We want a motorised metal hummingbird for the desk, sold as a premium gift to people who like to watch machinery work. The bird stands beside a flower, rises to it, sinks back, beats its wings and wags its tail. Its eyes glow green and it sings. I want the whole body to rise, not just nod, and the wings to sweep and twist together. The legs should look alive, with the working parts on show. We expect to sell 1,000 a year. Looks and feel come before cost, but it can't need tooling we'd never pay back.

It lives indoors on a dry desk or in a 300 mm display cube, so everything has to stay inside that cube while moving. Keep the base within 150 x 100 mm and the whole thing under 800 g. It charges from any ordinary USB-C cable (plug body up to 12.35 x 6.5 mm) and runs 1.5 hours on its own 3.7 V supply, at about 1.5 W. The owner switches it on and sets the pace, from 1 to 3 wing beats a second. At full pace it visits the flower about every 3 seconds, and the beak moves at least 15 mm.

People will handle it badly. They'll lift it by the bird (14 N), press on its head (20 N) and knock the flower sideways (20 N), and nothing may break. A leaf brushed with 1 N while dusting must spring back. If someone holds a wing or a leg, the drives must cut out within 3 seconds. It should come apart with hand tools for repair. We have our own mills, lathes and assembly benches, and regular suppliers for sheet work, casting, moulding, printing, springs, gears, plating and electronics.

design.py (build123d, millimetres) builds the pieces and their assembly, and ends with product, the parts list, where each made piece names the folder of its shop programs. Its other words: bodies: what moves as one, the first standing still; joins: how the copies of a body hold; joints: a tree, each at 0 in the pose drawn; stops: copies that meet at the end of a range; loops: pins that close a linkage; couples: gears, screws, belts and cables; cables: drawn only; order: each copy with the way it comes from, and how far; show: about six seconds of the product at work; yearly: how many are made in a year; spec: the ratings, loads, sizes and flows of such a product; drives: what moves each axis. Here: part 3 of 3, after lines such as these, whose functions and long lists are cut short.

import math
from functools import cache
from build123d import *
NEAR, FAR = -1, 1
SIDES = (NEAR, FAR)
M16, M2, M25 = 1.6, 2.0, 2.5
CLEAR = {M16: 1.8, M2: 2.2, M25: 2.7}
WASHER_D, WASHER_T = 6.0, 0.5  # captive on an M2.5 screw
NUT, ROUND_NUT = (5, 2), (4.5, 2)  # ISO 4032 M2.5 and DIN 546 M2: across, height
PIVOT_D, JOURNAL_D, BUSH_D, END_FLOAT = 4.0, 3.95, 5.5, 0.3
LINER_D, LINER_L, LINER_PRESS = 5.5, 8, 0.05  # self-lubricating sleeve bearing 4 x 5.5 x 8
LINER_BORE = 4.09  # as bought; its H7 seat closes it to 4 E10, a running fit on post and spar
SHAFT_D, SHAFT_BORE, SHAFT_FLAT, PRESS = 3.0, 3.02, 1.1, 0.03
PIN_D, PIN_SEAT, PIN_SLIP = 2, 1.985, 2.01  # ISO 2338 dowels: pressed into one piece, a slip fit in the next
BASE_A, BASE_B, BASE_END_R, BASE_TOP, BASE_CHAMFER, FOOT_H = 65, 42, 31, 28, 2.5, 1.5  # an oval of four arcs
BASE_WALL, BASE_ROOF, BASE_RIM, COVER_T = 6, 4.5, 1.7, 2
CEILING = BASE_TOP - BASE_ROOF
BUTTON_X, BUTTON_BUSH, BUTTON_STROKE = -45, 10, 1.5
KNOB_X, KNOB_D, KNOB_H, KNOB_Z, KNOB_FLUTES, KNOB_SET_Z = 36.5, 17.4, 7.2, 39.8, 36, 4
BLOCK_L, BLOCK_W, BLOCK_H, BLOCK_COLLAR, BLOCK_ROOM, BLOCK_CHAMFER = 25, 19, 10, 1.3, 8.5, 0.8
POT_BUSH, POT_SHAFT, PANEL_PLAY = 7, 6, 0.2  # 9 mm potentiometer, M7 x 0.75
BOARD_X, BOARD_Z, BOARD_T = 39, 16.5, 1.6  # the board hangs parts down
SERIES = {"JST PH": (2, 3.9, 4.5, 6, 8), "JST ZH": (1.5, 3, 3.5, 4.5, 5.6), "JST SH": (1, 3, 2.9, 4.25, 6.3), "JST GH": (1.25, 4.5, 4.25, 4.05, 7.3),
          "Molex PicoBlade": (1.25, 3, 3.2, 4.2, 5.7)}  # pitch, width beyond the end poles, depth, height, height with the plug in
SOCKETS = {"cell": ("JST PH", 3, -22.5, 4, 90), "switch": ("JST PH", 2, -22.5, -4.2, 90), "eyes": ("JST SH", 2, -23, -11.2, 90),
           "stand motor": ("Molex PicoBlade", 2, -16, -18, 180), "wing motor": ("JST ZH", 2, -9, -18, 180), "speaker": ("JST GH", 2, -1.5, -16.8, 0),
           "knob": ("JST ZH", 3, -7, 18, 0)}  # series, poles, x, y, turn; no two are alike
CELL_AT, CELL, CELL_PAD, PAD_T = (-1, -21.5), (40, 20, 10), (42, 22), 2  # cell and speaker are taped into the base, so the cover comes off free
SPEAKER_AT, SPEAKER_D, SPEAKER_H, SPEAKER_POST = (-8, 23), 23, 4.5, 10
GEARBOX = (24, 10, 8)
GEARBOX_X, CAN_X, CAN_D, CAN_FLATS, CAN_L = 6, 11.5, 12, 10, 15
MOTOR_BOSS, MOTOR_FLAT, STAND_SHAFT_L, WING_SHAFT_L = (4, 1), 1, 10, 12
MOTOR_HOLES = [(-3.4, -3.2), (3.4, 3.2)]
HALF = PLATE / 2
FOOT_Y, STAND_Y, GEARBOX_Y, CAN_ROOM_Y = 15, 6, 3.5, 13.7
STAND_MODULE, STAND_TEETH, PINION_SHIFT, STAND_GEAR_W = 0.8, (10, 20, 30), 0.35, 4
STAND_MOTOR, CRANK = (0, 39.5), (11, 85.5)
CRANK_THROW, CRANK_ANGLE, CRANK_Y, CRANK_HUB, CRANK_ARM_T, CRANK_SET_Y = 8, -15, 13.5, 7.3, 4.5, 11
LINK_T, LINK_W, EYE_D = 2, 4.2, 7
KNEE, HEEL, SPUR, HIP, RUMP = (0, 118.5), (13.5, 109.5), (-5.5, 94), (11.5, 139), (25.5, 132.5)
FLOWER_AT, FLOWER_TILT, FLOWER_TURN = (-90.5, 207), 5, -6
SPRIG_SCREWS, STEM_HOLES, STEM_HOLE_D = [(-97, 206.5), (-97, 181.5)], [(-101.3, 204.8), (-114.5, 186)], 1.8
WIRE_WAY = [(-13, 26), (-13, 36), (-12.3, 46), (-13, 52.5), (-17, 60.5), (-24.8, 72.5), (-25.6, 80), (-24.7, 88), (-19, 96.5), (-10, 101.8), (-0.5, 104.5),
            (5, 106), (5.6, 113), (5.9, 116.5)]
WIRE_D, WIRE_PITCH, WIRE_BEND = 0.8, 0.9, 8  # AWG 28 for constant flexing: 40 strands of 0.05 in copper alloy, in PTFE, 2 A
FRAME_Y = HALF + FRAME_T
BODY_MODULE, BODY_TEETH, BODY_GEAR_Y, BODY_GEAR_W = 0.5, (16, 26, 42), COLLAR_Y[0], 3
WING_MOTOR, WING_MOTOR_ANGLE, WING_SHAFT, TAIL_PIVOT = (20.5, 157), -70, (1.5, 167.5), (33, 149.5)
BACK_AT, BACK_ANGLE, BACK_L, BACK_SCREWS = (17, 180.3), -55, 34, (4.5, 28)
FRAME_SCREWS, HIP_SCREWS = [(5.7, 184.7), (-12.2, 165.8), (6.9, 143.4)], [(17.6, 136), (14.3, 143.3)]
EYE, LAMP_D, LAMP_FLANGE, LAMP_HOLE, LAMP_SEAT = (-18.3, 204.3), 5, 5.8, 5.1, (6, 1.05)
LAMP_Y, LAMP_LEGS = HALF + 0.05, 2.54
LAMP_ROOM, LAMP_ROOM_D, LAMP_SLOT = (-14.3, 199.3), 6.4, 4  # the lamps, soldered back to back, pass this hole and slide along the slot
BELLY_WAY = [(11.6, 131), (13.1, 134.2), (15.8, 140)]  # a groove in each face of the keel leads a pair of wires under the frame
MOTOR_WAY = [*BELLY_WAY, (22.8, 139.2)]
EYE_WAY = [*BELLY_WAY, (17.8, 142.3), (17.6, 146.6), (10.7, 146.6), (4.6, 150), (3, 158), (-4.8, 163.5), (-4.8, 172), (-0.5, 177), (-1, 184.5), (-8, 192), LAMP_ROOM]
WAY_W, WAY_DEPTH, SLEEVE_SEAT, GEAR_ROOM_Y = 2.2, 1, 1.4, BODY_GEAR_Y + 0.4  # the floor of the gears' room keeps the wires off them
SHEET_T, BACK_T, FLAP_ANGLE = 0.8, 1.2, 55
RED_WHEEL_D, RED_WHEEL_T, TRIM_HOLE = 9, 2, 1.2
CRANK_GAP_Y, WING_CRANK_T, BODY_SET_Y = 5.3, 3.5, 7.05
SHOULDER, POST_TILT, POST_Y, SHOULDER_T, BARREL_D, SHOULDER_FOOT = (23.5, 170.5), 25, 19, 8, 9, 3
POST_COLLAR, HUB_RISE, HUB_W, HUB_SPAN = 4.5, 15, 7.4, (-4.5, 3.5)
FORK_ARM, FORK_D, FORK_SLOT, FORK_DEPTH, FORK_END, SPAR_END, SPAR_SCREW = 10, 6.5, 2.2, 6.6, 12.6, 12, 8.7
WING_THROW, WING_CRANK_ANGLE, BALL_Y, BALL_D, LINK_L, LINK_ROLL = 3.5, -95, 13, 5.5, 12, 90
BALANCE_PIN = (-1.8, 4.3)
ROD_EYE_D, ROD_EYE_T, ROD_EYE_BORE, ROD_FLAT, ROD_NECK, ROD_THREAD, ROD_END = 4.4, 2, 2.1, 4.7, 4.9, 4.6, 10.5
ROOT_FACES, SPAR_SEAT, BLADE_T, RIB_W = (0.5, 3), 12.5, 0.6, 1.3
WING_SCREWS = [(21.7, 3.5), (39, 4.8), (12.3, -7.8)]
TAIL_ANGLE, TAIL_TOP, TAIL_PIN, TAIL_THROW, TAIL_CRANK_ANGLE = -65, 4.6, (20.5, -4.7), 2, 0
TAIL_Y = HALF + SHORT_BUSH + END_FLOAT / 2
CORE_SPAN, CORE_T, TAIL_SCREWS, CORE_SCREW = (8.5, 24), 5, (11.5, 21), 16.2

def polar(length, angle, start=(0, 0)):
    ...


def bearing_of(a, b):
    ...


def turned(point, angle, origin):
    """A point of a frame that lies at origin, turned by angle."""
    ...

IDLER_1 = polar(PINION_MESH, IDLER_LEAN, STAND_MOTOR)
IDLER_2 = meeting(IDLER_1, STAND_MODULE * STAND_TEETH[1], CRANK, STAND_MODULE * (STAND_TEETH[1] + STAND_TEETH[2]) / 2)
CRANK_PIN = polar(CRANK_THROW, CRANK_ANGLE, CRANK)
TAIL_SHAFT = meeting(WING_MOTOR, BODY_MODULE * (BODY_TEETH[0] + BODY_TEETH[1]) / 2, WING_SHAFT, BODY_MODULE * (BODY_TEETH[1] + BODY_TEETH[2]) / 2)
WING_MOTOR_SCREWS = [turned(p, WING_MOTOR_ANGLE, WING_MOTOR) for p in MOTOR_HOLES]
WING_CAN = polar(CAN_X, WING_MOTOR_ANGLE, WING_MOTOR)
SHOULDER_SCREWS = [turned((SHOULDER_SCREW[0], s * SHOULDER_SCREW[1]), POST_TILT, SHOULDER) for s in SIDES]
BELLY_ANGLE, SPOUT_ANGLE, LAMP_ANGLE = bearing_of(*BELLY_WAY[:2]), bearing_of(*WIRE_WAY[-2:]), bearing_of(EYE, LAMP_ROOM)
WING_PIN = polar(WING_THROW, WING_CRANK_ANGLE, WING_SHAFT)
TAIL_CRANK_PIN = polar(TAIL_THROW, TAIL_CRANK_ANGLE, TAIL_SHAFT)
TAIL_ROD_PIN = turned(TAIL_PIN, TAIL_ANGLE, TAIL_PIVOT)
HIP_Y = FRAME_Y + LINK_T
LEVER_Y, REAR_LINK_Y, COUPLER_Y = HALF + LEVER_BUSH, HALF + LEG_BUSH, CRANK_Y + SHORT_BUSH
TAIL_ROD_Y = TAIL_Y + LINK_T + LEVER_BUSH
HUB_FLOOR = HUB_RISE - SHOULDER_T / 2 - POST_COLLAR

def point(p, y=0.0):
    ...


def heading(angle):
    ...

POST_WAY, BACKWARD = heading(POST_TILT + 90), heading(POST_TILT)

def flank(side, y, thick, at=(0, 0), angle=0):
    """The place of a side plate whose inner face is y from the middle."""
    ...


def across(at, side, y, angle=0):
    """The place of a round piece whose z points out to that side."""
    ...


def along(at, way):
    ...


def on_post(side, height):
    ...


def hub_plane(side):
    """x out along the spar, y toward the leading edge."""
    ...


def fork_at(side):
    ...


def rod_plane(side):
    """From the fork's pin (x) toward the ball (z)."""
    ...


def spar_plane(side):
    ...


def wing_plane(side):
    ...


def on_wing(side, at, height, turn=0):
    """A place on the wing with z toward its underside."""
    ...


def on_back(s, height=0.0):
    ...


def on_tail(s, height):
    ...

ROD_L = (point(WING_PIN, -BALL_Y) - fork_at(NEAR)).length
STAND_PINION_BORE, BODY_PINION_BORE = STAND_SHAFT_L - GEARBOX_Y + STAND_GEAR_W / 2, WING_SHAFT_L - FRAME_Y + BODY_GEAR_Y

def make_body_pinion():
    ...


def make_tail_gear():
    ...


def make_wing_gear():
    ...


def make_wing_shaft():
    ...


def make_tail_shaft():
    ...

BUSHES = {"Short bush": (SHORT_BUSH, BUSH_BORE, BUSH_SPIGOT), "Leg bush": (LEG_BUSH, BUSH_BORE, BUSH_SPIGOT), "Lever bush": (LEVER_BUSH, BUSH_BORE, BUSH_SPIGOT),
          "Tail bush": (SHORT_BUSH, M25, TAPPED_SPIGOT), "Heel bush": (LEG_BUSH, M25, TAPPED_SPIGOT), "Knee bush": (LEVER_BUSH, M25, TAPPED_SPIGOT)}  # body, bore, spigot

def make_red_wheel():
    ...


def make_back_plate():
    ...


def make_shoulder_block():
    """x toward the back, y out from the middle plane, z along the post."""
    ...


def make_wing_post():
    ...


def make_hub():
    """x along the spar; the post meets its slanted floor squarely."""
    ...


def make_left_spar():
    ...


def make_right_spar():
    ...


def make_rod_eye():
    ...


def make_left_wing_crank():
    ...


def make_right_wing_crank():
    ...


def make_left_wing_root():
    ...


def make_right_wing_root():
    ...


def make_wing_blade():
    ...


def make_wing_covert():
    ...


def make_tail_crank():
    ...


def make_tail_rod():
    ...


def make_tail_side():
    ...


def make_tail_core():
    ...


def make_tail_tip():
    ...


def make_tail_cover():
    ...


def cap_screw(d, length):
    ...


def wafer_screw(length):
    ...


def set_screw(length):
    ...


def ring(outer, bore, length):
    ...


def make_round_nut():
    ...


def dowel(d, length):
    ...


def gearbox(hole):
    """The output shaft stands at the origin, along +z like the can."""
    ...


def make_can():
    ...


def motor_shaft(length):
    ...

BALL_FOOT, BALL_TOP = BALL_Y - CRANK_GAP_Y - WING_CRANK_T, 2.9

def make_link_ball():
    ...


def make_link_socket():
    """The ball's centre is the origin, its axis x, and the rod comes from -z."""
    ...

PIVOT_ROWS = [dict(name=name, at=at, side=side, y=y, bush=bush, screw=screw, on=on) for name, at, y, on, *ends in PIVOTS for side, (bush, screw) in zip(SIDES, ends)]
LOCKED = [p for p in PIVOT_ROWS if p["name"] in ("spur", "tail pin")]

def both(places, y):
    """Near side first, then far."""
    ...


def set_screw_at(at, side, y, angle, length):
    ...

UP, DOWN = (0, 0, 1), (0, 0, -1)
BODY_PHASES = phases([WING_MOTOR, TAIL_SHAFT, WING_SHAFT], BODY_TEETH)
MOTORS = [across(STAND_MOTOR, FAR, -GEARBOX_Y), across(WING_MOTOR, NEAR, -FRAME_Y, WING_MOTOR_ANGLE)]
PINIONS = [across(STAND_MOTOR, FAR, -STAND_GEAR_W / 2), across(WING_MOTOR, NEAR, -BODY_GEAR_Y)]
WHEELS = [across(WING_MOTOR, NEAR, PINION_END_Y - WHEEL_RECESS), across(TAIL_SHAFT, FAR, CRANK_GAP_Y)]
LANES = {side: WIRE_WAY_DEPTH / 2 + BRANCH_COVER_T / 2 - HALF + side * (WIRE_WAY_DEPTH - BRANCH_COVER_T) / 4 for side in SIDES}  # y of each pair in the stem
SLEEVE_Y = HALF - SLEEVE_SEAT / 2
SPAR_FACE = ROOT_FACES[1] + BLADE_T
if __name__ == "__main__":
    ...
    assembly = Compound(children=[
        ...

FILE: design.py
        *[place * cap_screw(M2, 6) for place in both(HIP_SCREWS, HIP_Y)],  # Hip screw
        on_back(0) * make_back_plate(),  # Back plate-1
        *[on_back(s, BACK_T) * wafer_screw(4) for s in BACK_SCREWS],  # Back screw
        MOTORS[1] * make_can(),  # Wing motor-1
        MOTORS[1] * gearbox(CLEAR[M2]),  # Wing gearbox-1
        PINIONS[1] * Pos(0, 0, BODY_PINION_BORE - WING_SHAFT_L) * motor_shaft(WING_SHAFT_L),  # Wing motor shaft-1
        *[across(at, FAR, FRAME_Y + GEARBOX[2]) * cap_screw(M2, 10) for at in WING_MOTOR_SCREWS],  # Wing motor screw
        PINIONS[1] * make_body_pinion(),  # Body pinion-1
        across(TAIL_SHAFT, NEAR, -BODY_GEAR_Y, BODY_PHASES[1]) * make_tail_gear(),  # Tail gear-1
        across(WING_SHAFT, NEAR, -BODY_GEAR_Y, BODY_PHASES[2]) * make_wing_gear(),  # Wing gear-1
        across(TAIL_SHAFT, NEAR, 0, TAIL_CRANK_ANGLE) * make_tail_shaft(),  # Tail shaft-1
        across(WING_SHAFT, NEAR, 0) * make_wing_shaft(),  # Wing shaft-1
        *[place * make_red_wheel() for place in WHEELS],  # Red wheel
        *[place * Pos(0, 0, RED_WHEEL_T) * cap_screw(M2, 3) for place in WHEELS],  # Wheel screw
        flank(NEAR, CRANK_GAP_Y, 0, WING_SHAFT) * make_left_wing_crank(),  # Left wing crank-1
        flank(FAR, CRANK_GAP_Y, 0, WING_SHAFT) * make_right_wing_crank(),  # Right wing crank-1
        *[place * dowel(SHAFT_D, 4) for place in both([turned(BALANCE_PIN, 0, WING_SHAFT)], CRANK_GAP_Y)],  # Balance pin
        *[set_screw_at(at, side, BODY_SET_Y, angle, 4) * set_screw(4) for at, side, angle in ((WING_SHAFT, NEAR, 0), (WING_SHAFT, FAR, 0), (TAIL_SHAFT, NEAR, TAIL_CRANK_ANGLE))],  # Body set screw
        *[Plane(point(SHOULDER), x_dir=BACKWARD, z_dir=POST_WAY * side).location * make_shoulder_block() for side in SIDES],  # Shoulder block
        *[across(at, side, FRAME_Y + SHOULDER_FOOT) * cap_screw(M2, 16) for side, at in zip(SIDES, SHOULDER_SCREWS[::-1])],  # Shoulder screw
        *[along(on_post(side, -LINER_L / 2), POST_WAY) * ring(LINER_D + LINER_PRESS, LINER_BORE, LINER_L) for side in SIDES],  # Post liner
        *[along(on_post(side, HUB_RISE - HUB_FLOOR), -POST_WAY) * make_wing_post() for side in SIDES],  # Wing post
        *[along(on_post(side, -SHOULDER_T / 2 - END_FLOAT), -POST_WAY) * ring(WASHER_D, CLEAR[M25], WASHER_T) for side in SIDES],  # Post washer
        *[along(on_post(side, -SHOULDER_T / 2 - END_FLOAT - WASHER_T), -POST_WAY) * cap_screw(M25, 16) for side in SIDES],  # Post screw
        *[hub_plane(side).location * make_hub() for side in SIDES],  # Hub
        *[spar_plane(side).location * Pos(0, 0, HUB_SPAN[0]) * ring(LINER_D + LINER_PRESS, LINER_BORE, LINER_L) for side in SIDES],  # Spar liner
        spar_plane(NEAR).location * make_left_spar(),  # Left spar-1
        spar_plane(FAR).location * make_right_spar(),  # Right spar-1
        *[along(fork_at(side) - rod_plane(side).x_dir * 3, rod_plane(side).x_dir) * dowel(PIN_D, 6) for side in SIDES],  # Fork pin
        *[rod_plane(side).location * make_rod_eye() for side in SIDES],  # Rod eye
        *[rod_plane(side).location * Pos(0, 0, ROD_L) * Rot(0, 0, side * LINK_ROLL) * make_link_socket() for side in SIDES],  # Link socket
        *[place * make_link_ball() for place in both([WING_PIN], BALL_Y)],  # Link ball
        *[place * cap_screw(M2, 10) for place in both([WING_PIN], BALL_Y + BALL_TOP)],  # Ball screw
        wing_plane(NEAR).location * make_left_wing_root(),  # Left wing root-1
        wing_plane(FAR).location * make_right_wing_root(),  # Right wing root-1
        *[wing_plane(side).location * Pos(0, 0, -side * (ROOT_FACES[0] - BLADE_T / 2) - BLADE_T / 2) * make_wing_blade() for side in SIDES],  # Wing blade
        *[wing_plane(side).location * Pos(0, 0, -side * (ROOT_FACES[1] + BLADE_T / 2) - BLADE_T / 2) * make_wing_covert() for side in SIDES],  # Wing covert
        *[on_wing(side, at, SPAR_FACE) * cap_screw(M2, 6) for side in SIDES for at in WING_SCREWS],  # Wing screw
        *[on_wing(side, at, ROOT_FACES[0] - BLADE_T, 180) * make_round_nut() for side in SIDES for at in WING_SCREWS],  # Wing nut
        *[on_wing(side, (SPAR_SCREW, 0), SPAR_FACE) * cap_screw(M2, 5) for side in SIDES],  # Spar screw
        across(TAIL_SHAFT, NEAR, CRANK_GAP_Y, TAIL_CRANK_ANGLE) * make_tail_crank(),  # Tail crank-1
        flank(NEAR, TAIL_ROD_Y, LINK_T, TAIL_CRANK_PIN, bearing_of(TAIL_CRANK_PIN, TAIL_ROD_PIN)) * make_tail_rod(),  # Tail rod-1
        *[flank(side, TAIL_Y, LINK_T, TAIL_PIVOT, TAIL_ANGLE) * make_tail_side() for side in SIDES],  # Tail side
        on_tail(0, 0) * make_tail_core(),  # Tail core-1
        *[place * cap_screw(M2, 5) for place in both([turned((CORE_SCREW, TAIL_TOP - CORE_T / 2), TAIL_ANGLE, TAIL_PIVOT)], TAIL_Y + LINK_T)],  # Core screw
        on_tail(0, 0) * make_tail_tip(),  # Tail tip-1
        on_tail(0, SHEET_T) * make_tail_cover(),  # Tail cover-1
        *[on_tail(s, 2 * SHEET_T) * wafer_screw(6) for s in TAIL_SCREWS],  # Tail screw
    ])

# ---- The product
ALU, ALU_SHEET, STAINLESS, STAINLESS_BAR, BRASS, HARD_SHEET = "aluminium 6061-T6", "aluminium 5052-H32", "stainless steel 304", "stainless steel 303", "brass C360", "stainless spring steel 301"
SILVER, GOLD, GREY, STEEL, BLACK = "aluminium", "gold", "#62656b anodised aluminium", "stainless steel", "blackened steel"
MADE = {  # "gold" on aluminium is dyed anodising, and the silver pieces are anodised clear
    (ALU, SILVER): ["Base", "Near cheek", "Far cheek", "Stem", "Stand crank", "Keel", "Left head", "Right head", "Tail core"],
    (ALU, GOLD): ["Knob block", "Calyx", "Petal crown", "Inner cup", "Crest", "Shoulder block", "Left wing root", "Right wing root"],
    (ALU, GREY): ["Left wing crank", "Right wing crank", "Tail crank"], (ALU, "#17181a anodised aluminium"): ["Knob"], (ALU, "#c8160f anodised aluminium"): ["Red wheel"], (ALU, "#9a9a9e anodised aluminium"): ["Hub"],
    (ALU_SHEET, SILVER): ["Bottom cover", "Branch cover", "Left throat", "Motor frame"], (ALU_SHEET, GOLD): ["Frame", "Right throat"], (ALU_SHEET, "#8d9097 anodised aluminium"): ["Back plate"],
    (STAINLESS, STEEL): ["Coupler", "Lever", "Rear link", "Hip plate", "Tail side"], (STAINLESS, BLACK): ["Tail rod"],
    (STAINLESS, GOLD): ["Wing covert", "Tail tip", "Tail cover"],
    (STAINLESS_BAR, STEEL): ["Stand pinion", "Stand wheel", "Body pinion", "Wing gear", "Crankshaft", "Wing shaft", "Tail shaft", "Left spar", "Right spar"],
    (BRASS, "nickel"): ["Idler", "Tail gear", *BUSHES, "Wing post", "Rod eye"],
    (HARD_SHEET, GOLD): ["Near sprig", "Far sprig", "Wing blade"], ("FR4", "green"): ["Board"]}
# The gears, the pivots' journals, the fork pins and the thrust faces of posts and spars are greased with PTFE grease as they go in
# A frame screw goes into each end of one thread through the keel: at 4 long their tips stand 2 apart, and longer ones would meet
SCREWS = {  # screws on the pivots, cranks, pinions and wings go in with medium thread locker
    BLACK: {"Branch screw": "ISO4762 M2x5", "Toe screw": "ISO4762 M2x12", "Heel screw": "ISO4762 M2x16", "Ear screw": "ISO4762 M2x5", "Sprig screw": "ISO4762 M2x3",
            "Head screw": "ISO4762 M2x12", "Frame screw": "ISO4762 M2x4", "Hip screw": "ISO4762 M2x6", "Wheel screw": "ISO4762 M2x3", "Shoulder screw": "ISO4762 M2x16",
            "Ball screw": "ISO4762 M2x10", "Knob set screw": "ISO4026 M2x6", "Crank set screw": "ISO4026 M2x3", "Body set screw": "ISO4026 M2x4",
            "Pinion set screw": "ISO4026 M2x2", "Wing motor screw": "ISO4762 M2x10", **{f"Pivot screw {p['screw']}": f"ISO4762 M2.5x{p['screw']}" for p in PIVOT_ROWS}},
    STEEL: {"Cover screw": "ISO10642 M2.5x6", "Board screw": "ISO4762 M2x5", "Base screw": "ISO4762 M2x8", "Stand screw": "ISO10642 M2x12", "Stand motor screw": "ISO10642 M2x5",
            "Flower screw": "ISO4762 M2x14", "Throat screw": "ISO4762 M1.6x10", "Post screw": "ISO4762 M2.5x16",
            "Pivot nut": "ISO4032 M2.5", "Wing screw": "ISO4762 M2x6", "Spar screw": "ISO4762 M2x5", "Core screw": "ISO4762 M2x5",
            "Frame dowel": "ISO2338 2x14", "Idler pin": "ISO2338 3x10", "Balance pin": "ISO2338 3x4", "Fork pin": "ISO2338 2x6"}}


def thread(male, d, pitch, start, end):
    return {"male": male, "d": d, "pitch": pitch, "from": start, "to": end}


def bought(name, finish, material, grams, *threads):
    return {"bought": name, "finish": finish, "material": material, "grams": grams, "threads": list(threads)}


STAND_UNIT = "DC gear motor GA1024-N20, 3.7 V 0.2 W, 200:1, 70 rpm unloaded, 0.035 N m at 52 rpm, stall 0.14 N m and 0.5 A"
WING_UNIT = "DC gear motor GA1024-N20 with through holes, 3.7 V 0.35 W, 30:1, 600 rpm unloaded, 0.009 N m at 360 rpm, stall 0.022 N m and 0.6 A"
MOTOR_THREADS = [thread(False, M2, 0.4, [*at, 0], [*at, -GEARBOX[2]]) for at in MOTOR_HOLES]
BUTTON_UNIT, POT_UNIT = "latching push button switch, M10 x 0.75, 30 V 2 A, red cap", "potentiometer RK097 10 k, 9 mm, 6 mm flatted shaft"
BEARING_UNIT, LINK_UNIT = "flanged ball bearing MF63ZZ 3x6x2.5", "ball link M2, 5.5 mm ball with stand-off"
CONNECTORS = {name: f"{name.capitalize()} connector" for name in SOCKETS}
PIECES = {name: {"folder": name.lower().replace(" ", "_"), "material": material, "finish": finish} for (material, finish), group in MADE.items() for name in group}
PIECES |= {name: {"bought": size, "finish": finish} for finish, group in SCREWS.items() for name, size in group.items()}
PIECES["Inner cup"]["inside"] = "#62656b paint"
# The rod eye sets the rod's length in the socket's nylon; pinned at one end and on its ball at the other, the rod cannot unscrew.
PIECES["Rod eye"]["threads"] = [thread(True, M2, 0.4, [0, 0, ROD_END], [0, 0, ROD_END - ROD_THREAD])]
PIECES |= {
    "Rubber foot": {"bought": "FOOT 8x1.5"},
    "Cell": bought("lithium polymer cell 102040, 3.7 V 800 mAh, with protection circuit (3.0 V cut-off) and 10 k thermistor", "aluminium", "lithium polymer", 15),

    "Cell pad": bought("double-sided foam tape 42 x 22 x 2", "black rubber", "foam", 0.1), "Speaker pad": bought("double-sided foam tape, disc 10 x 2", "black rubber", "foam", 0.01),
    "Small grommet": bought("rubber sleeve grommet for an 8 mm hole", "black rubber", "rubber", 0.2), "Large grommet": bought("rubber sleeve grommet for a 9 mm hole", "black rubber", "rubber", 0.2),
    **{name: bought("silicone heat-shrink sleeve, wall 0.4, 8 long", "black rubber", "silicone", 0.02) for name in ("Stem sleeve", "Keel sleeve")},
    **{name: bought("self-lubricating sleeve bearing 4 x 5.5 x 8, POM with PTFE, bore E10 in an H7 seat", "#3a3b3e plastic", "POM", 0.13) for name in ("Post liner", "Spar liner")},
    **{name: bought("captive washer 6 x 0.5, sold on its M2.5 screw (ISO 10644)", STEEL, "stainless steel", 0.09) for name in ("Pivot washer", "Post washer")},
    **{name: bought(f"wafer-head socket screw M2.5x{length}", STEEL, "stainless steel", 0.3, thread(True, M25, 0.45, [0, 0, 0], [0, 0, -length]))
       for name, length in (("Back screw", 4), ("Tail screw", 6))},
    "Wing nut": bought("slotted round nut M2 (DIN 546)", STEEL, "stainless steel", 0.17, thread(False, M2, 0.4, [0, 0, 0], [0, 0, ROUND_NUT[1]])),
    "Speaker": bought("speaker 23 mm, 8 ohm 0.5 W", "black plastic", "ABS", 3),
    "USB socket": bought("USB-C receptacle, 6 pins, 5 V 3 A", STEEL, "stainless steel", 0.6),
    **{CONNECTORS[name]: bought(f"{series} connector, {poles} poles, {2 if series == 'JST PH' else 1} A, socket with keyed plug", "white plastic", "PA6", 0.3)
       for name, (series, poles, *_) in SOCKETS.items()},
    "Button body": bought(BUTTON_UNIT, "chrome", "brass", 4, thread(True, BUTTON_BUSH, 0.75, [0, 0, 0], [0, 0, -8])),
    "Button cap": bought(BUTTON_UNIT, "#d81414 plastic", "ABS", 0.7),
    "Button nut": bought("panel nut M10 x 0.75, 12 across flats", "nickel", "brass", 0.8, thread(False, BUTTON_BUSH, 0.75, [0, 0, 0], [0, 0, 2])),
    "Potentiometer": bought(POT_UNIT, "#2f7d4a plastic", "PBT", 2.5, thread(True, POT_BUSH, 0.75, [0, 0, 0], [0, 0, 5])),
    "Potentiometer shaft": bought(POT_UNIT, "aluminium", "aluminium", 0.9),
    "Potentiometer nut": bought("panel nut M7 x 0.75, 10 across flats", "nickel", "brass", 0.7, thread(False, POT_BUSH, 0.75, [0, 0, 0], [0, 0, 2])),
    "Stand motor": bought(STAND_UNIT, "nickel", "steel", 13, *MOTOR_THREADS), "Stand motor shaft": bought(STAND_UNIT, STEEL, "steel", 0.7),
    "Wing motor": bought(WING_UNIT, "nickel", "steel", 7), "Wing gearbox": bought(WING_UNIT, "brass", "brass", 6), "Wing motor shaft": bought(WING_UNIT, STEEL, "steel", 0.7),
    "Bearing outer ring": bought(BEARING_UNIT, STEEL, "bearing steel", 0.25), "Bearing inner ring": bought(BEARING_UNIT, STEEL, "bearing steel", 0.1),
    "Link ball": bought(LINK_UNIT, "nickel", "brass", 0.7),
    "Link socket": bought(LINK_UNIT, "#2a2b2e plastic", "PA6", 0.2, thread(False, M2, 0.4, [0, 0, -LINK_L], [0, 0, 5.5 - LINK_L])),
    "Eye lamp": bought("LED 5 mm, low dome, green, 2.1 V 10 mA", "#19f019 plastic", "epoxy", 0.2)}
HAND, FRAMES = {NEAR: "left", FAR: "right"}, {NEAR: "Frame-1", FAR: "Motor frame-1"}


def copies(piece, *numbers):
    return [f"{piece}-{n}" for n in numbers]


def first(piece, count):
    return copies(piece, *range(1, count + 1))


def of_side(side, *pieces, each=1):
    """The copies on that side, of pieces that are listed near side first."""
    return [f"{piece}-{(side == FAR) * each + k + 1}" for piece in pieces for k in range(each)]


def pivot_set(name, side):
    """Bush, washer and screw of one pivot, and its nut if it has one."""
    at = next(k for k, p in enumerate(PIVOT_ROWS) if (p["name"], p["side"]) == (name, side))
    row = PIVOT_ROWS[at]
    number = lambda key: sum(p[key] == row[key] for p in PIVOT_ROWS[:at + 1])
    return [f"{row['bush']}-{number('bush')}", f"Pivot washer-{at + 1}", f"Pivot screw {row['screw']}-{number('screw')}", *[f"Pivot nut-{k}" for k, p in enumerate(LOCKED, 1) if p is row]]


def pivots_on(body):
    return [c for p in PIVOT_ROWS if p["on"].format(HAND[p["side"]]) == body for c in pivot_set(p["name"], p["side"])]


def bearing_set(shaft_number, side):
    return [of_side(side, f"Bearing {which} ring", each=3)[shaft_number] for which in ("outer", "inner")]


def inner_rings(shaft_number):
    return [bearing_set(shaft_number, side)[1] for side in SIDES]


def sided(side, piece):
    return f"{HAND[side].title()} {piece}-1"


BODIES = {
    "base": ["Base-1"], "button": ["Button cap-1"], "knob": ["Knob-1", "Knob set screw-1", "Potentiometer shaft-1"],
    "stand pinion": ["Stand motor shaft-1", "Stand pinion-1", "Pinion set screw-1"], "lower idler": ["Idler-1"], "upper idler": ["Idler-2"],
    "crank": ["Crankshaft-1", "Stand wheel-1", *first("Stand crank", 2), *first("Crank set screw", 2), *inner_rings(0), *pivots_on("crank")],
    "bird": ["Keel-1", "Left head-1", "Right head-1", "Crest-1", "Left throat-1", "Right throat-1", "Back plate-1", "Wing motor-1", "Wing gearbox-1", *FRAMES.values(),
             *first("Frame screw", 6), *first("Hip screw", 4),
             *[c for piece in ("Eye lamp", "Head screw", "Throat screw", "Frame dowel", "Keel sleeve", "Hip plate", "Back screw", "Wing motor screw", "Shoulder block", "Shoulder screw", "Post liner")
               for c in first(piece, 2)],
             *[bearing_set(k, side)[0] for k in (1, 2) for side in SIDES], *pivots_on("bird")],
    "body pinion": ["Wing motor shaft-1", "Body pinion-1", "Pinion set screw-2", "Red wheel-1", "Wheel screw-1"],
    "tail crank": ["Tail shaft-1", "Tail gear-1", "Tail crank-1", "Body set screw-3", "Red wheel-2", "Wheel screw-2", *inner_rings(2), *pivots_on("tail crank")],
    "wing crank": ["Wing shaft-1", "Wing gear-1", "Left wing crank-1", "Right wing crank-1", *inner_rings(1),
                   *[c for piece in ("Balance pin", "Body set screw", "Link ball", "Ball screw") for c in first(piece, 2)]],
    "tail rod": ["Tail rod-1"],
    "tail": ["Tail core-1", "Tail tip-1", "Tail cover-1", *first("Tail side", 2), *first("Core screw", 2), *first("Tail screw", 2), *pivots_on("tail")]}
for side, hand in HAND.items():
    BODIES |= {f"{hand} lever": of_side(side, "Lever") + pivots_on(f"{hand} lever"), f"{hand} coupler": of_side(side, "Coupler"), f"{hand} rear link": of_side(side, "Rear link"),
               f"{hand} hub": of_side(side, "Hub", "Spar liner", "Wing post", "Post washer", "Post screw"), f"{hand} wing rod": of_side(side, "Rod eye", "Link socket"),
               f"{hand} wing": [sided(side, "spar"), sided(side, "wing root"), *of_side(side, "Wing blade", "Wing covert", "Spar screw", "Fork pin"), *of_side(side, "Wing screw", "Wing nut", each=3)]}

ACROSS = (0, 1, 0)


def hinge(name, on, moves, at, axis=ACROSS, **more):
    return {"name": name, "type": "hinge", "on": on, "moves": moves, "at": tuple(at), "axis": tuple(axis), **more}


def loop(a, b, at):
    return {"between": [a, b], "at": tuple(at), "axis": ACROSS}


JOINTS = [
    hinge("rise", "base", "crank", point(CRANK)), hinge("stand motor", "base", "stand pinion", point(STAND_MOTOR)),
    hinge("lower idler", "base", "lower idler", point(IDLER_1)), hinge("upper idler", "base", "upper idler", point(IDLER_2)),
    *[joint for side, hand in HAND.items() for joint in (
        hinge(f"{hand} knee", "base", f"{hand} lever", point(KNEE, side * (LEVER_Y + 1))),
        hinge(f"{hand} heel", "base", f"{hand} rear link", point(HEEL, side * (REAR_LINK_Y + 1))),
        hinge(f"{hand} crank pin", "crank", f"{hand} coupler", point(CRANK_PIN, side * (COUPLER_Y + 1))))],
    hinge("hip", "left lever", "bird", point(HIP, -LEVER_Y - 1)),
    hinge("flap", "bird", "wing crank", point(WING_SHAFT)), hinge("wing motor", "bird", "body pinion", point(WING_MOTOR)), hinge("tail crank", "bird", "tail crank", point(TAIL_SHAFT)),
    *[joint for side, hand in HAND.items() for joint in (
        hinge(f"{hand} wing beat", "bird", f"{hand} hub", on_post(side, 0), POST_WAY * side),
        hinge(f"{hand} wing twist", f"{hand} hub", f"{hand} wing", hub_plane(side).origin, hub_plane(side).x_dir),
        hinge(f"{hand} fork", f"{hand} wing", f"{hand} wing rod", fork_at(side), rod_plane(side).x_dir))],
    hinge("tail", "bird", "tail", point(TAIL_PIVOT)), hinge("tail rod", "tail crank", "tail rod", point(TAIL_CRANK_PIN, -TAIL_ROD_Y - 1)),
    hinge("speed", "base", "knob", (KNOB_X, 0, KNOB_Z), UP, range=[-150, 150], holds_by=["Potentiometer-1", "Potentiometer shaft-1"]),
    {"name": "power", "type": "slide", "on": "base", "moves": "button", "at": (BUTTON_X, 0, BASE_TOP), "axis": DOWN, "range": [0, BUTTON_STROKE], "holds_by": ["Button body-1", "Button cap-1"]}]
LOOPS = [loop("right lever", "bird", point(HIP, LEVER_Y + 1)), loop("tail rod", "tail", point(TAIL_ROD_PIN, -TAIL_ROD_Y - 1)),
         *[pin for side, hand in HAND.items() for pin in (
             loop(f"{hand} coupler", f"{hand} lever", point(SPUR, side * (COUPLER_Y + 1))), loop(f"{hand} rear link", "bird", point(RUMP, side * (REAR_LINK_Y + 1))),
             {**loop(f"{hand} wing rod", "wing crank", point(WING_PIN, side * BALL_Y)), "type": "ball"})]]


def put(names, way, travel=20):
    return {"put": [names] if isinstance(names, str) else names, "from": tuple(way), "travel": travel}


def out(side):
    return (0, side, 0)


def one_by_one(names, way, travel=20):
    return [put(name, way, travel) for name in names]


def group(name, *steps):
    return {"group": name, "steps": list(steps)}


def start(*names):
    return {"put": list(names)}


def bush(name, side):
    return put(pivot_set(name, side)[0], out(side))


def with_washer(washer, screw, way):
    return group(screw.lower(), start(screw), put(washer, -Vector(way), 25))


def closed(name, side):
    """The screw of a pivot with its washer, and its nut."""
    _, _, screw, *nuts = pivot_set(name, side)
    return [put(f"@{screw.lower()}", out(side), 25), *[{"put": [lock], "path": [(0, -3 * side, 0), (-30, 0, -30)]} for lock in nuts]]


def linked(link, side, *pivots):
    """A link goes on its journals from outside."""
    return [put(link, out(side)), *[step for name in pivots for step in closed(name, side)]]


def side_groups(side):
    """The pieces of one side that get their bushes, liners and pins on the bench."""
    hand = HAND[side]
    return [group(f"{hand} hip plate", start(*of_side(side, "Hip plate")), bush("hip", side), bush("rump", side)),
            group(f"{hand} lever", start(*of_side(side, "Lever")), bush("spur", side)),
            group(f"{hand} stand crank", start(*of_side(side, "Stand crank")), bush("crank pin", side)),
            group(f"{hand} shoulder", start(*of_side(side, "Shoulder block")), put(of_side(side, "Post liner"), POST_WAY)),
            group(f"{hand} hub", start(*of_side(side, "Hub")), put(of_side(side, "Spar liner"), hub_plane(side).x_dir)),
            group(f"{hand} wing crank", start(sided(side, "wing crank")), put(of_side(side, "Balance pin"), out(side)), put(of_side(side, "Body set screw"), (-1, 0, 0))),
            with_washer(*of_side(side, "Post washer", "Post screw"), -POST_WAY)]


def wing_steps(side):
    hand, wing, rod = HAND[side], wing_plane(side), rod_plane(side)
    under = wing.z_dir * -side
    return [
        group(f"{hand} blade", start(sided(side, "wing root")), put(of_side(side, "Wing blade"), -under), put(of_side(side, "Wing covert"), under),
              put(of_side(side, "Wing screw", each=3), under), put(of_side(side, "Wing nut", each=3), -under)),
        group(f"{hand} rod", start(*of_side(side, "Link socket", "Link ball")), put(of_side(side, "Rod eye"), -rod.z_dir)),
        group(f"{hand} wing", start(sided(side, "spar")), put(f"@{hand} rod", rod.z_dir), put(of_side(side, "Fork pin"), rod.x_dir), put(f"@{hand} hub", wing.x_dir, 30),
              put(f"@{hand} blade", wing.x_dir), put(of_side(side, "Spar screw"), under)),
        put(of_side(side, "Wing post"), POST_WAY), put(f"@{hand} wing", (POST_WAY + Vector(out(side))).normalized(), 40),
        put(f"@{of_side(side, 'Post screw')[0].lower()}", -POST_WAY), put(of_side(side, "Ball screw"), out(side))]


TO_NEAR, TO_FAR, FLOWER_WAY, TAIL_UP = out(NEAR), out(FAR), heading(FLOWER_TILT), heading(TAIL_ANGLE + 90)
ORDER = [
    start("Base-1"), put([*first("Small grommet", 2), "Large grommet-1"], DOWN, 30),
    *[with_washer(*pivot_set(p["name"], p["side"])[1:3], out(p["side"])) for p in PIVOT_ROWS], *side_groups(NEAR), *side_groups(FAR),
    # Lamps, motors, knob and button come to the line with their leads, sleeves and plugs on.
    group("eyes", start("Eye lamp-1"), put("Eye lamp-2", TO_FAR)),
    group("tail shaft", start("Tail shaft-1"), put("Tail gear-1", TO_NEAR)), group("wing shaft", start("Wing shaft-1"), put("Wing gear-1", TO_NEAR)),
    group("motor frame", start("Motor frame-1"), *[put(bearing_set(k, FAR), TO_NEAR) for k in (1, 2)], put(["Wing motor-1", "Wing gearbox-1", "Wing motor shaft-1"], TO_FAR),
          put(first("Wing motor screw", 2), TO_FAR), put("Body pinion-1", TO_NEAR), put("Pinion set screw-2", UP)),
    group("near frame", start("Frame-1"), *[put(bearing_set(k, NEAR), TO_FAR) for k in (1, 2)]),
    group("tail crank", start("Tail crank-1"), bush("tail crank pin", NEAR)),
    group("near tail side", start("Tail side-1"), bush("tail pin", NEAR), *linked("Tail rod-1", NEAR, "tail pin")),
    group("far tail side", start("Tail core-1"), *one_by_one(["Tail side-2", "Core screw-2"], TO_FAR)),
    group("bird", start("Keel-1"), put(first("Frame dowel", 2), TO_NEAR), *[bush("tail pivot", side) for side in SIDES],
          {"put": ["@eyes"], "path": [tuple(point(LAMP_ROOM) - point(EYE)), (0, 25, 0)]}, put("Crest-1", TO_NEAR),
          *[put(sided(side, "head"), out(side)) for side in SIDES], put(first("Head screw", 2), TO_FAR),
          put("Keel sleeve-2", TO_FAR), put("@motor frame", TO_FAR, 30), put(of_side(FAR, "Frame screw", each=3), TO_FAR), put("@tail shaft", TO_NEAR), put("@wing shaft", TO_NEAR),
          put("Keel sleeve-1", TO_NEAR), put("@near frame", TO_NEAR), put(of_side(NEAR, "Frame screw", each=3), TO_NEAR),
          put("@tail crank", TO_NEAR), put("Body set screw-3", (-1, 0, 0), 6), *[put(f"@{hand} wing crank", out(side)) for side, hand in HAND.items()],
          *[step for side, hand in HAND.items() for step in (
              *one_by_one([*of_side(side, "Red wheel", "Wheel screw"), f"@{hand} hip plate", f"@{hand} shoulder", sided(side, "throat")], out(side)),
              put(of_side(side, "Hip screw", each=2), out(side)))],
          *[put(of_side(side, "Shoulder screw"), out(side)) for side in SIDES], put(first("Throat screw", 2), TO_FAR),
          *linked("@far tail side", FAR, "tail pivot"), *linked("@near tail side", NEAR, "tail pivot", "tail crank pin"), put("Core screw-1", TO_NEAR),
          *one_by_one(["Tail tip-1", "Tail cover-1"], TAIL_UP), put(first("Tail screw", 2), TAIL_UP),
          put("Back plate-1", heading(BACK_ANGLE + 90)), put(first("Back screw", 2), heading(BACK_ANGLE + 90))),
    group("stem", start("Stem-1"), *[bush(name, side) for name in ("knee", "heel") for side in SIDES],
          put("Near sprig-1", TO_NEAR), put("Far sprig-1", TO_FAR), *[put(of_side(side, "Sprig screw", each=2), out(side)) for side in SIDES],
          *one_by_one(["Calyx-1", "Petal crown-1", "Inner cup-1", "Flower screw-1"], FLOWER_WAY, 35),
          *linked("Rear link-2", FAR, "heel"), {"put": ["@bird"], "path": [(0, -3, 0), (30, 0, 30)]}, *closed("rump", FAR), *linked("@right lever", FAR, "knee", "hip"),
          # The bird's two leads are laid in the channel, which is open from end to end.
          *one_by_one(["Stem sleeve-2", "Stem sleeve-1", "Branch cover-1"], TO_NEAR), put(first("Branch screw", 3), TO_NEAR),
          *linked("Rear link-1", NEAR, "heel", "rump"), *linked("@left lever", NEAR, "knee", "hip")),
    group("crankshaft", start("Crankshaft-1"), put("Stand wheel-1", TO_NEAR)),
    group("far cheek", start("Far cheek-1"), put(bearing_set(0, FAR), TO_NEAR)),
    group("stand motor", start("Stand motor-1", "Stand motor shaft-1"), put("Stand pinion-1", TO_FAR), put("Pinion set screw-1", DOWN)),
    group("foot", start("Near cheek-1"), put(bearing_set(0, NEAR), TO_FAR), put(first("Idler pin", 2), TO_FAR), put("@stand motor", TO_FAR), put(first("Stand motor screw", 2), TO_NEAR),
          *one_by_one(first("Idler", 2), TO_FAR), put("@crankshaft", TO_FAR, 25), put("@stem", TO_FAR, 40), put("@far cheek", TO_FAR),
          put([*of_side(NEAR, "Toe screw", each=2), "Ear screw-1", "Heel screw-1", *first("Stand screw", 2)], TO_NEAR), put([*of_side(FAR, "Toe screw", each=2), "Ear screw-2"], TO_FAR)),
    group("knob block", start("Knob block-1"), put(["Potentiometer-1", "Potentiometer shaft-1"], DOWN), put("Potentiometer nut-1", UP), put("Knob-1", UP), put("Knob set screw-1", TO_FAR)),
    put("@knob block", UP), put("@foot", UP), put(first("Base screw", 6), DOWN, 30), put(["Button body-1", "Button cap-1"], UP), put("Button nut-1", DOWN, 30),
    group("board", start("Board-1"), put(["USB socket-1", *[f"{piece}-1" for piece in CONNECTORS.values()]], DOWN)),
    {"put": ["@board"], "path": [(-2, 0, 0), (0, 0, -25)]}, put(first("Board screw", 4), DOWN, 25),
    # All seven plugs go in while the base stands open.
    put(["Cell pad-1", "Speaker pad-1"], DOWN, 30), put(["Cell-1", "Speaker-1"], DOWN, 30),
    group("bottom", start("Bottom cover-1"), put(first("Rubber foot", 4), DOWN)), put("@bottom", DOWN), put(first("Cover screw", 4), DOWN),
    *[step for side, hand in HAND.items() for step in (
        put(f"@{hand} stand crank", out(side)), put(of_side(side, "Crank set screw"), -heading(CRANK_ANGLE), 6), *linked(of_side(side, "Coupler"), side, "crank pin", "spur"))],
    *wing_steps(NEAR), *wing_steps(FAR)]

SEATS = {"knee": "Stem", "heel": "Stem", "tail pivot": "Keel", "tail crank pin": "Tail crank", "hip": "Hip plate", "rump": "Hip plate", "spur": "Lever", "crank pin": "Stand crank",
         "tail pin": "Tail side"}
JOINS = [["Stand wheel-1", "Crankshaft-1", "press"], ["Tail gear-1", "Tail shaft-1", "press"], ["Wing gear-1", "Wing shaft-1", "press"],
         *[[pin, "Near cheek-1", "press"] for pin in first("Idler pin", 2)], *[[pin, "Keel-1", "press"] for pin in first("Frame dowel", 2)],
         *[[pivot_set(p["name"], p["side"])[0], of_side(NEAR if SEATS[p["name"]] in ("Stem", "Keel") else p["side"], SEATS[p["name"]])[0], "press"] for p in PIVOT_ROWS],
         *[[*pair, "press"] for side in SIDES for pair in ((*of_side(side, "Balance pin"), sided(side, "wing crank")), (*of_side(side, "Fork pin"), sided(side, "spar")),
                                                           of_side(side, "Post liner", "Shoulder block"), of_side(side, "Spar liner", "Hub"))],
         *[[ring_copy, seat, "press"] for side in SIDES for k, turning in enumerate(("Crankshaft-1", "Wing shaft-1", "Tail shaft-1"))  # the inner rings are a push fit
           for ring_copy, seat in zip(bearing_set(k, side), (FRAMES[side] if k else {NEAR: "Near cheek-1", FAR: "Far cheek-1"}[side], turning))],
         *[[foot, "Bottom cover-1", "glue"] for foot in first("Rubber foot", 4)],  # feet and pads are self-adhesive
         *[[f"{part} pad-1", other, "glue"] for part in ("Cell", "Speaker") for other in (f"{part}-1", "Base-1")],
         *[[grommet, "Base-1", "press"] for grommet in (*first("Small grommet", 2), "Large grommet-1")], ["Eye lamp-1", "Eye lamp-2", "solder"],
         ["Stem sleeve-1", "Branch cover-1", "glue"], ["Stem sleeve-2", "Stem-1", "glue"], *[[sleeve, "Keel-1", "glue"] for sleeve in first("Keel sleeve", 2)],
         *[[f"{piece}-1", "Board-1", "solder"] for piece in ("USB socket", *CONNECTORS.values())]]

RED_WIRE, BLACK_WIRE, WHITE_WIRE = "#c8160f plastic", "black rubber", "white plastic"
FLOOR_RUN = FOOT_H + COVER_T + 0.55


def wire(colour, corners, bow=(), on_bird=()):
    """A wire that turns in arcs at its corners; a bow swings with the legs, and the corners of on_bird move with the bird."""
    stops = [(body, Vector(c)) for body, row in (("base", corners), ("left lever", bow), ("bird", on_bird)) for c in row]
    legs = [b[1] - a[1] for a, b in zip(stops, stops[1:])]
    through = [(*stops[0], legs[0])]
    for k, (body, corner) in enumerate(stops[1:-1]):
        before, after = legs[k], legs[k + 1]
        cut = min(WIRE_BEND * math.tan(math.radians(before.get_angle(after) / 2)), before.length * (0.48 if k else 0.96), after.length * (0.48 if k + 2 < len(legs) else 0.96))
        through += [(body, corner - before.normalized() * cut, before), (body, corner + after.normalized() * cut, after)][:1 + (cut > 0.3)]
    through.append((*stops[-1], legs[-1]))
    return {"d": WIRE_D, "finish": colour, "through": [[body, tuple(at), tuple(way.normalized())] for body, at, way in through]}


def from_plug(socket, pole):
    """Out of a plug and down to the cover; poles count from the plug's middle."""
    series, _, x, y, turn = SOCKETS[socket]
    pitch, *_, mated = SERIES[series]
    x, y = polar(pole * pitch, turn, (x, y))
    return [(BOARD_X + x, -y, BOARD_Z - BOARD_T - mated), (BOARD_X + x, -y, FLOOR_RUN)]


def beside(way, s, y):
    """The line of one wire of a pair, along a way in the side plane."""
    return [point(polar(s * WIRE_PITCH / 2, bearing_of(way[max(k - 1, 0)], way[min(k + 1, len(way) - 1)]) + 90, p), y) for k, p in enumerate(way)]


def to_the_bird(colour, socket, s, side, way, end):
    """Up the stem, in a free bow between the two sleeves, and along a groove of the keel."""
    start, lane, x, y = from_plug(socket, s / 2), 12.5 - 1.3 * side - s * WIRE_PITCH / 2, WIRE_WAY[0][0] - s * WIRE_PITCH / 2, LANES[side]
    whole = [*WIRE_WAY, polar(SLEEVE_LEAD, SPOUT_ANGLE, WIRE_WAY[-1]), SLACK_BOW, polar(-SLEEVE_LEAD, BELLY_ANGLE, way[0]), *way]
    stem, belly = len(WIRE_WAY) + 1, len(WIRE_WAY) + 3 + len(BELLY_WAY)
    in_base = [*start, (start[0][0] - 7, lane, FLOOR_RUN), (4, lane, FLOOR_RUN), (x + 8, y, 16 + side + s / 2), (x, y, 16 + side + s / 2)]
    line = beside(whole, s, side * SLEEVE_Y)
    return wire(colour, in_base + beside(whole, s, y)[1:stem], line[stem:stem + 1], [*line[stem + 1:belly], *beside(whole, s, side * (HALF - WAY_DEPTH / 2))[belly:], *end])


SLACK_BOW, SLEEVE_LEAD, TAG_Y = (4.3, 125.3), 1.8, FRAME_Y - CAN_L - 1  # the bow is 24.5 long from stem to keel, and bends no tighter than R5
PAIR = ((-1, RED_WIRE), (1, BLACK_WIRE))
CELL_END, STAND_LEAD_Y = (CELL_AT[0] - CELL[0] / 2, CELL_AT[1], CEILING - PAD_T - CELL[2] / 2), CAN_L - GEARBOX_Y + 0.7

# Rails: VBUS, 5 V and 1.2 A at most from the USB-C socket, feeds the charger (0.25 A, 3 to 44 C by the cell's thermistor, two lamps) and, by a Schottky diode, VSYS.
# Without USB a P-channel MOSFET gives VSYS from the protected cell, 3.7 V; with USB the cell carries no load, and its charge ends.
# VCC, 3 to 4.7 V, 0.4 A running and 1 A with both motors stalled, comes from VSYS through a resettable fuse and the button, which cuts drives, eyes and sound.
# MOTORS, 1.6 to 3.4 V: comparator U2 pulses MOSFET Q3 from VCC, so that the rail holds what the knob (three wires) sets, 1 to 3 beats a second.
# Stand motor: from MOTORS to a shunt of 0.47 ohm, 0.43 A at stall, by the plug "stand motor" and two wires up through the far cheek.
# Wing motor: from MOTORS to a shunt of 0.33 ohm, 0.52 A at stall, by the plug "wing motor" and two wires up the stem and into the keel.
# A stalled motor trips the latch U4 within 2.5 s at any speed, and so does a cell under 3 V; it stops both drives and the song until the button is cycled.
# Speaker: three gated oscillators (U4, U5) make phrases of falling chirps, 3.5 to 2.6 kHz, through MOSFET Q2. Nothing on the board needs a program.
# Eyes: a series resistor on VCC, 16 mA, by the plug "eyes" and two wires up the stem and along the keel.
CABLES = [
    *[wire(colour, [*(start := from_plug("cell", k)), (CELL_END[0] - 8, start[0][1], FLOOR_RUN), Vector(CELL_END) - (8, 2 * k, 0), Vector(CELL_END) - (0, 2 * k, 0)])
      for k, colour in ((-1, RED_WIRE), (0, BLACK_WIRE), (1, WHITE_WIRE))],
    *[wire(RED_WIRE, [*(start := from_plug("switch", s / 2)), (-20, start[0][1], FLOOR_RUN), (-34, -2.5 * s, 12), (BUTTON_X + 1, -2.5 * s, 12)]) for s in SIDES],
    *[wire(colour, [*(start := from_plug("speaker", s / 2)), (start[0][0] - 9, 29 + s / 2, FLOOR_RUN), (14, 29 + s / 2, FLOOR_RUN), (SPEAKER_AT[0] + 15, SPEAKER_AT[1] + 2 * s, 7.2),
                    (SPEAKER_AT[0] + 8, SPEAKER_AT[1] + 2 * s, 7)]) for s, colour in PAIR],
    *[wire(colour, [*(start := from_plug("knob", k)), (start[0][0], -24, FLOOR_RUN), (start[0][0], -24, 19.5), (KNOB_X + k, 2.5 * k, 19.5), (KNOB_X, 2.5 * k, BASE_TOP + BLOCK_ROOM - 8)])
      for k, colour in ((-1, RED_WIRE), (0, WHITE_WIRE), (1, BLACK_WIRE))],
    *[wire(colour, [*from_plug("stand motor", s / 2), (10 + s / 2, 20 + s / 2, FLOOR_RUN), *[(CAN_X + s * WIRE_PITCH / 2, STAND_LEAD_Y, z) for z in (19, 35.3)],
                    (CAN_X + 4.2 * s, STAND_LEAD_Y + 0.3, STAND_MOTOR[1] - 0.8)]) for s, colour in PAIR],
    *[to_the_bird(colour, "wing motor", s, NEAR, MOTOR_WAY, [beside(MOTOR_WAY, s, TAG_Y)[-1], *[point(p, TAG_Y) for p in ends]])
      for (s, colour), ends in zip(PAIR, ([polar(4.8, WING_MOTOR_ANGLE - 5, WING_CAN)], [(19.3, 146), polar(4.4, WING_MOTOR_ANGLE + 190, WING_CAN)]))],
    *[to_the_bird(colour, "eyes", s, FAR, EYE_WAY, [point(turned((-s * LAMP_LEGS / 2, -0.7 * s), LAMP_ANGLE, EYE))]) for s, colour in PAIR]]
product = {
    "name": "Mechanical hummingbird", "yearly": 1000, "pieces": PIECES, "bodies": BODIES, "joins": JOINS, "joints": JOINTS, "loops": LOOPS,
    "stops": [{"joint": "power", "at": BUTTON_STROKE, "between": ["Button cap-1", "Button body-1"]}],
    "couples": [{"follows": "upper idler", "drive": "rise", "ratio": -STAND_TEETH[2] / STAND_TEETH[1], "between": ["Idler-2", "Stand wheel-1"]},
                {"follows": "lower idler", "drive": "upper idler", "ratio": -1, "between": ["Idler-1", "Idler-2"]},
                {"follows": "stand motor", "drive": "lower idler", "ratio": -STAND_TEETH[1] / STAND_TEETH[0], "between": ["Stand pinion-1", "Idler-1"]},
                {"follows": "tail crank", "drive": "flap", "ratio": -BODY_TEETH[2] / BODY_TEETH[1], "between": ["Tail gear-1", "Wing gear-1"]},
                {"follows": "wing motor", "drive": "tail crank", "ratio": -BODY_TEETH[1] / BODY_TEETH[0], "between": ["Body pinion-1", "Tail gear-1"]}],
    # Torques are the motors' through 3:1 and 2.6:1, less 6% a mesh; peaks are stalls at 3.4 V, and speeds under the bird's own load.
    "drives": [{"joint": "rise", "by": ["Stand motor-1", "Stand motor shaft-1"], "rated": 0.085, "peak": 0.3, "speed": 120},
               {"joint": "flap", "by": ["Wing gearbox-1", "Wing motor shaft-1"], "rated": 0.02, "peak": 0.044, "speed": 1080}],
    "cables": CABLES, "order": ORDER,
    "show": [{"move": {"power": BUTTON_STROKE}, "seconds": 0.3}, {"light": True, "seconds": 0.2}, {"move": {"speed": 50}, "seconds": 0.5},
             {"move": {"rise": 360, "flap": -3240}, "seconds": 4.5, "steady": True}],
    "spec": {"grams": 700, "size": [None, None, 250], "volts": 3.7, "watts": 1.5, "run_hours": 1.5,
             # Lifted by the bird with twice its weight, pressed on the head, and knocked at the flower
             "loads": [{"on": "Keel-1", "newtons": 14, "way": UP, "at": tuple(point(EYE))}, {"on": "Keel-1", "newtons": 20, "way": DOWN, "at": tuple(point(EYE))},
                       {"on": "Stem-1", "newtons": 20, "way": ACROSS, "at": tuple(point(SPRIG_SCREWS[0]))}]}}
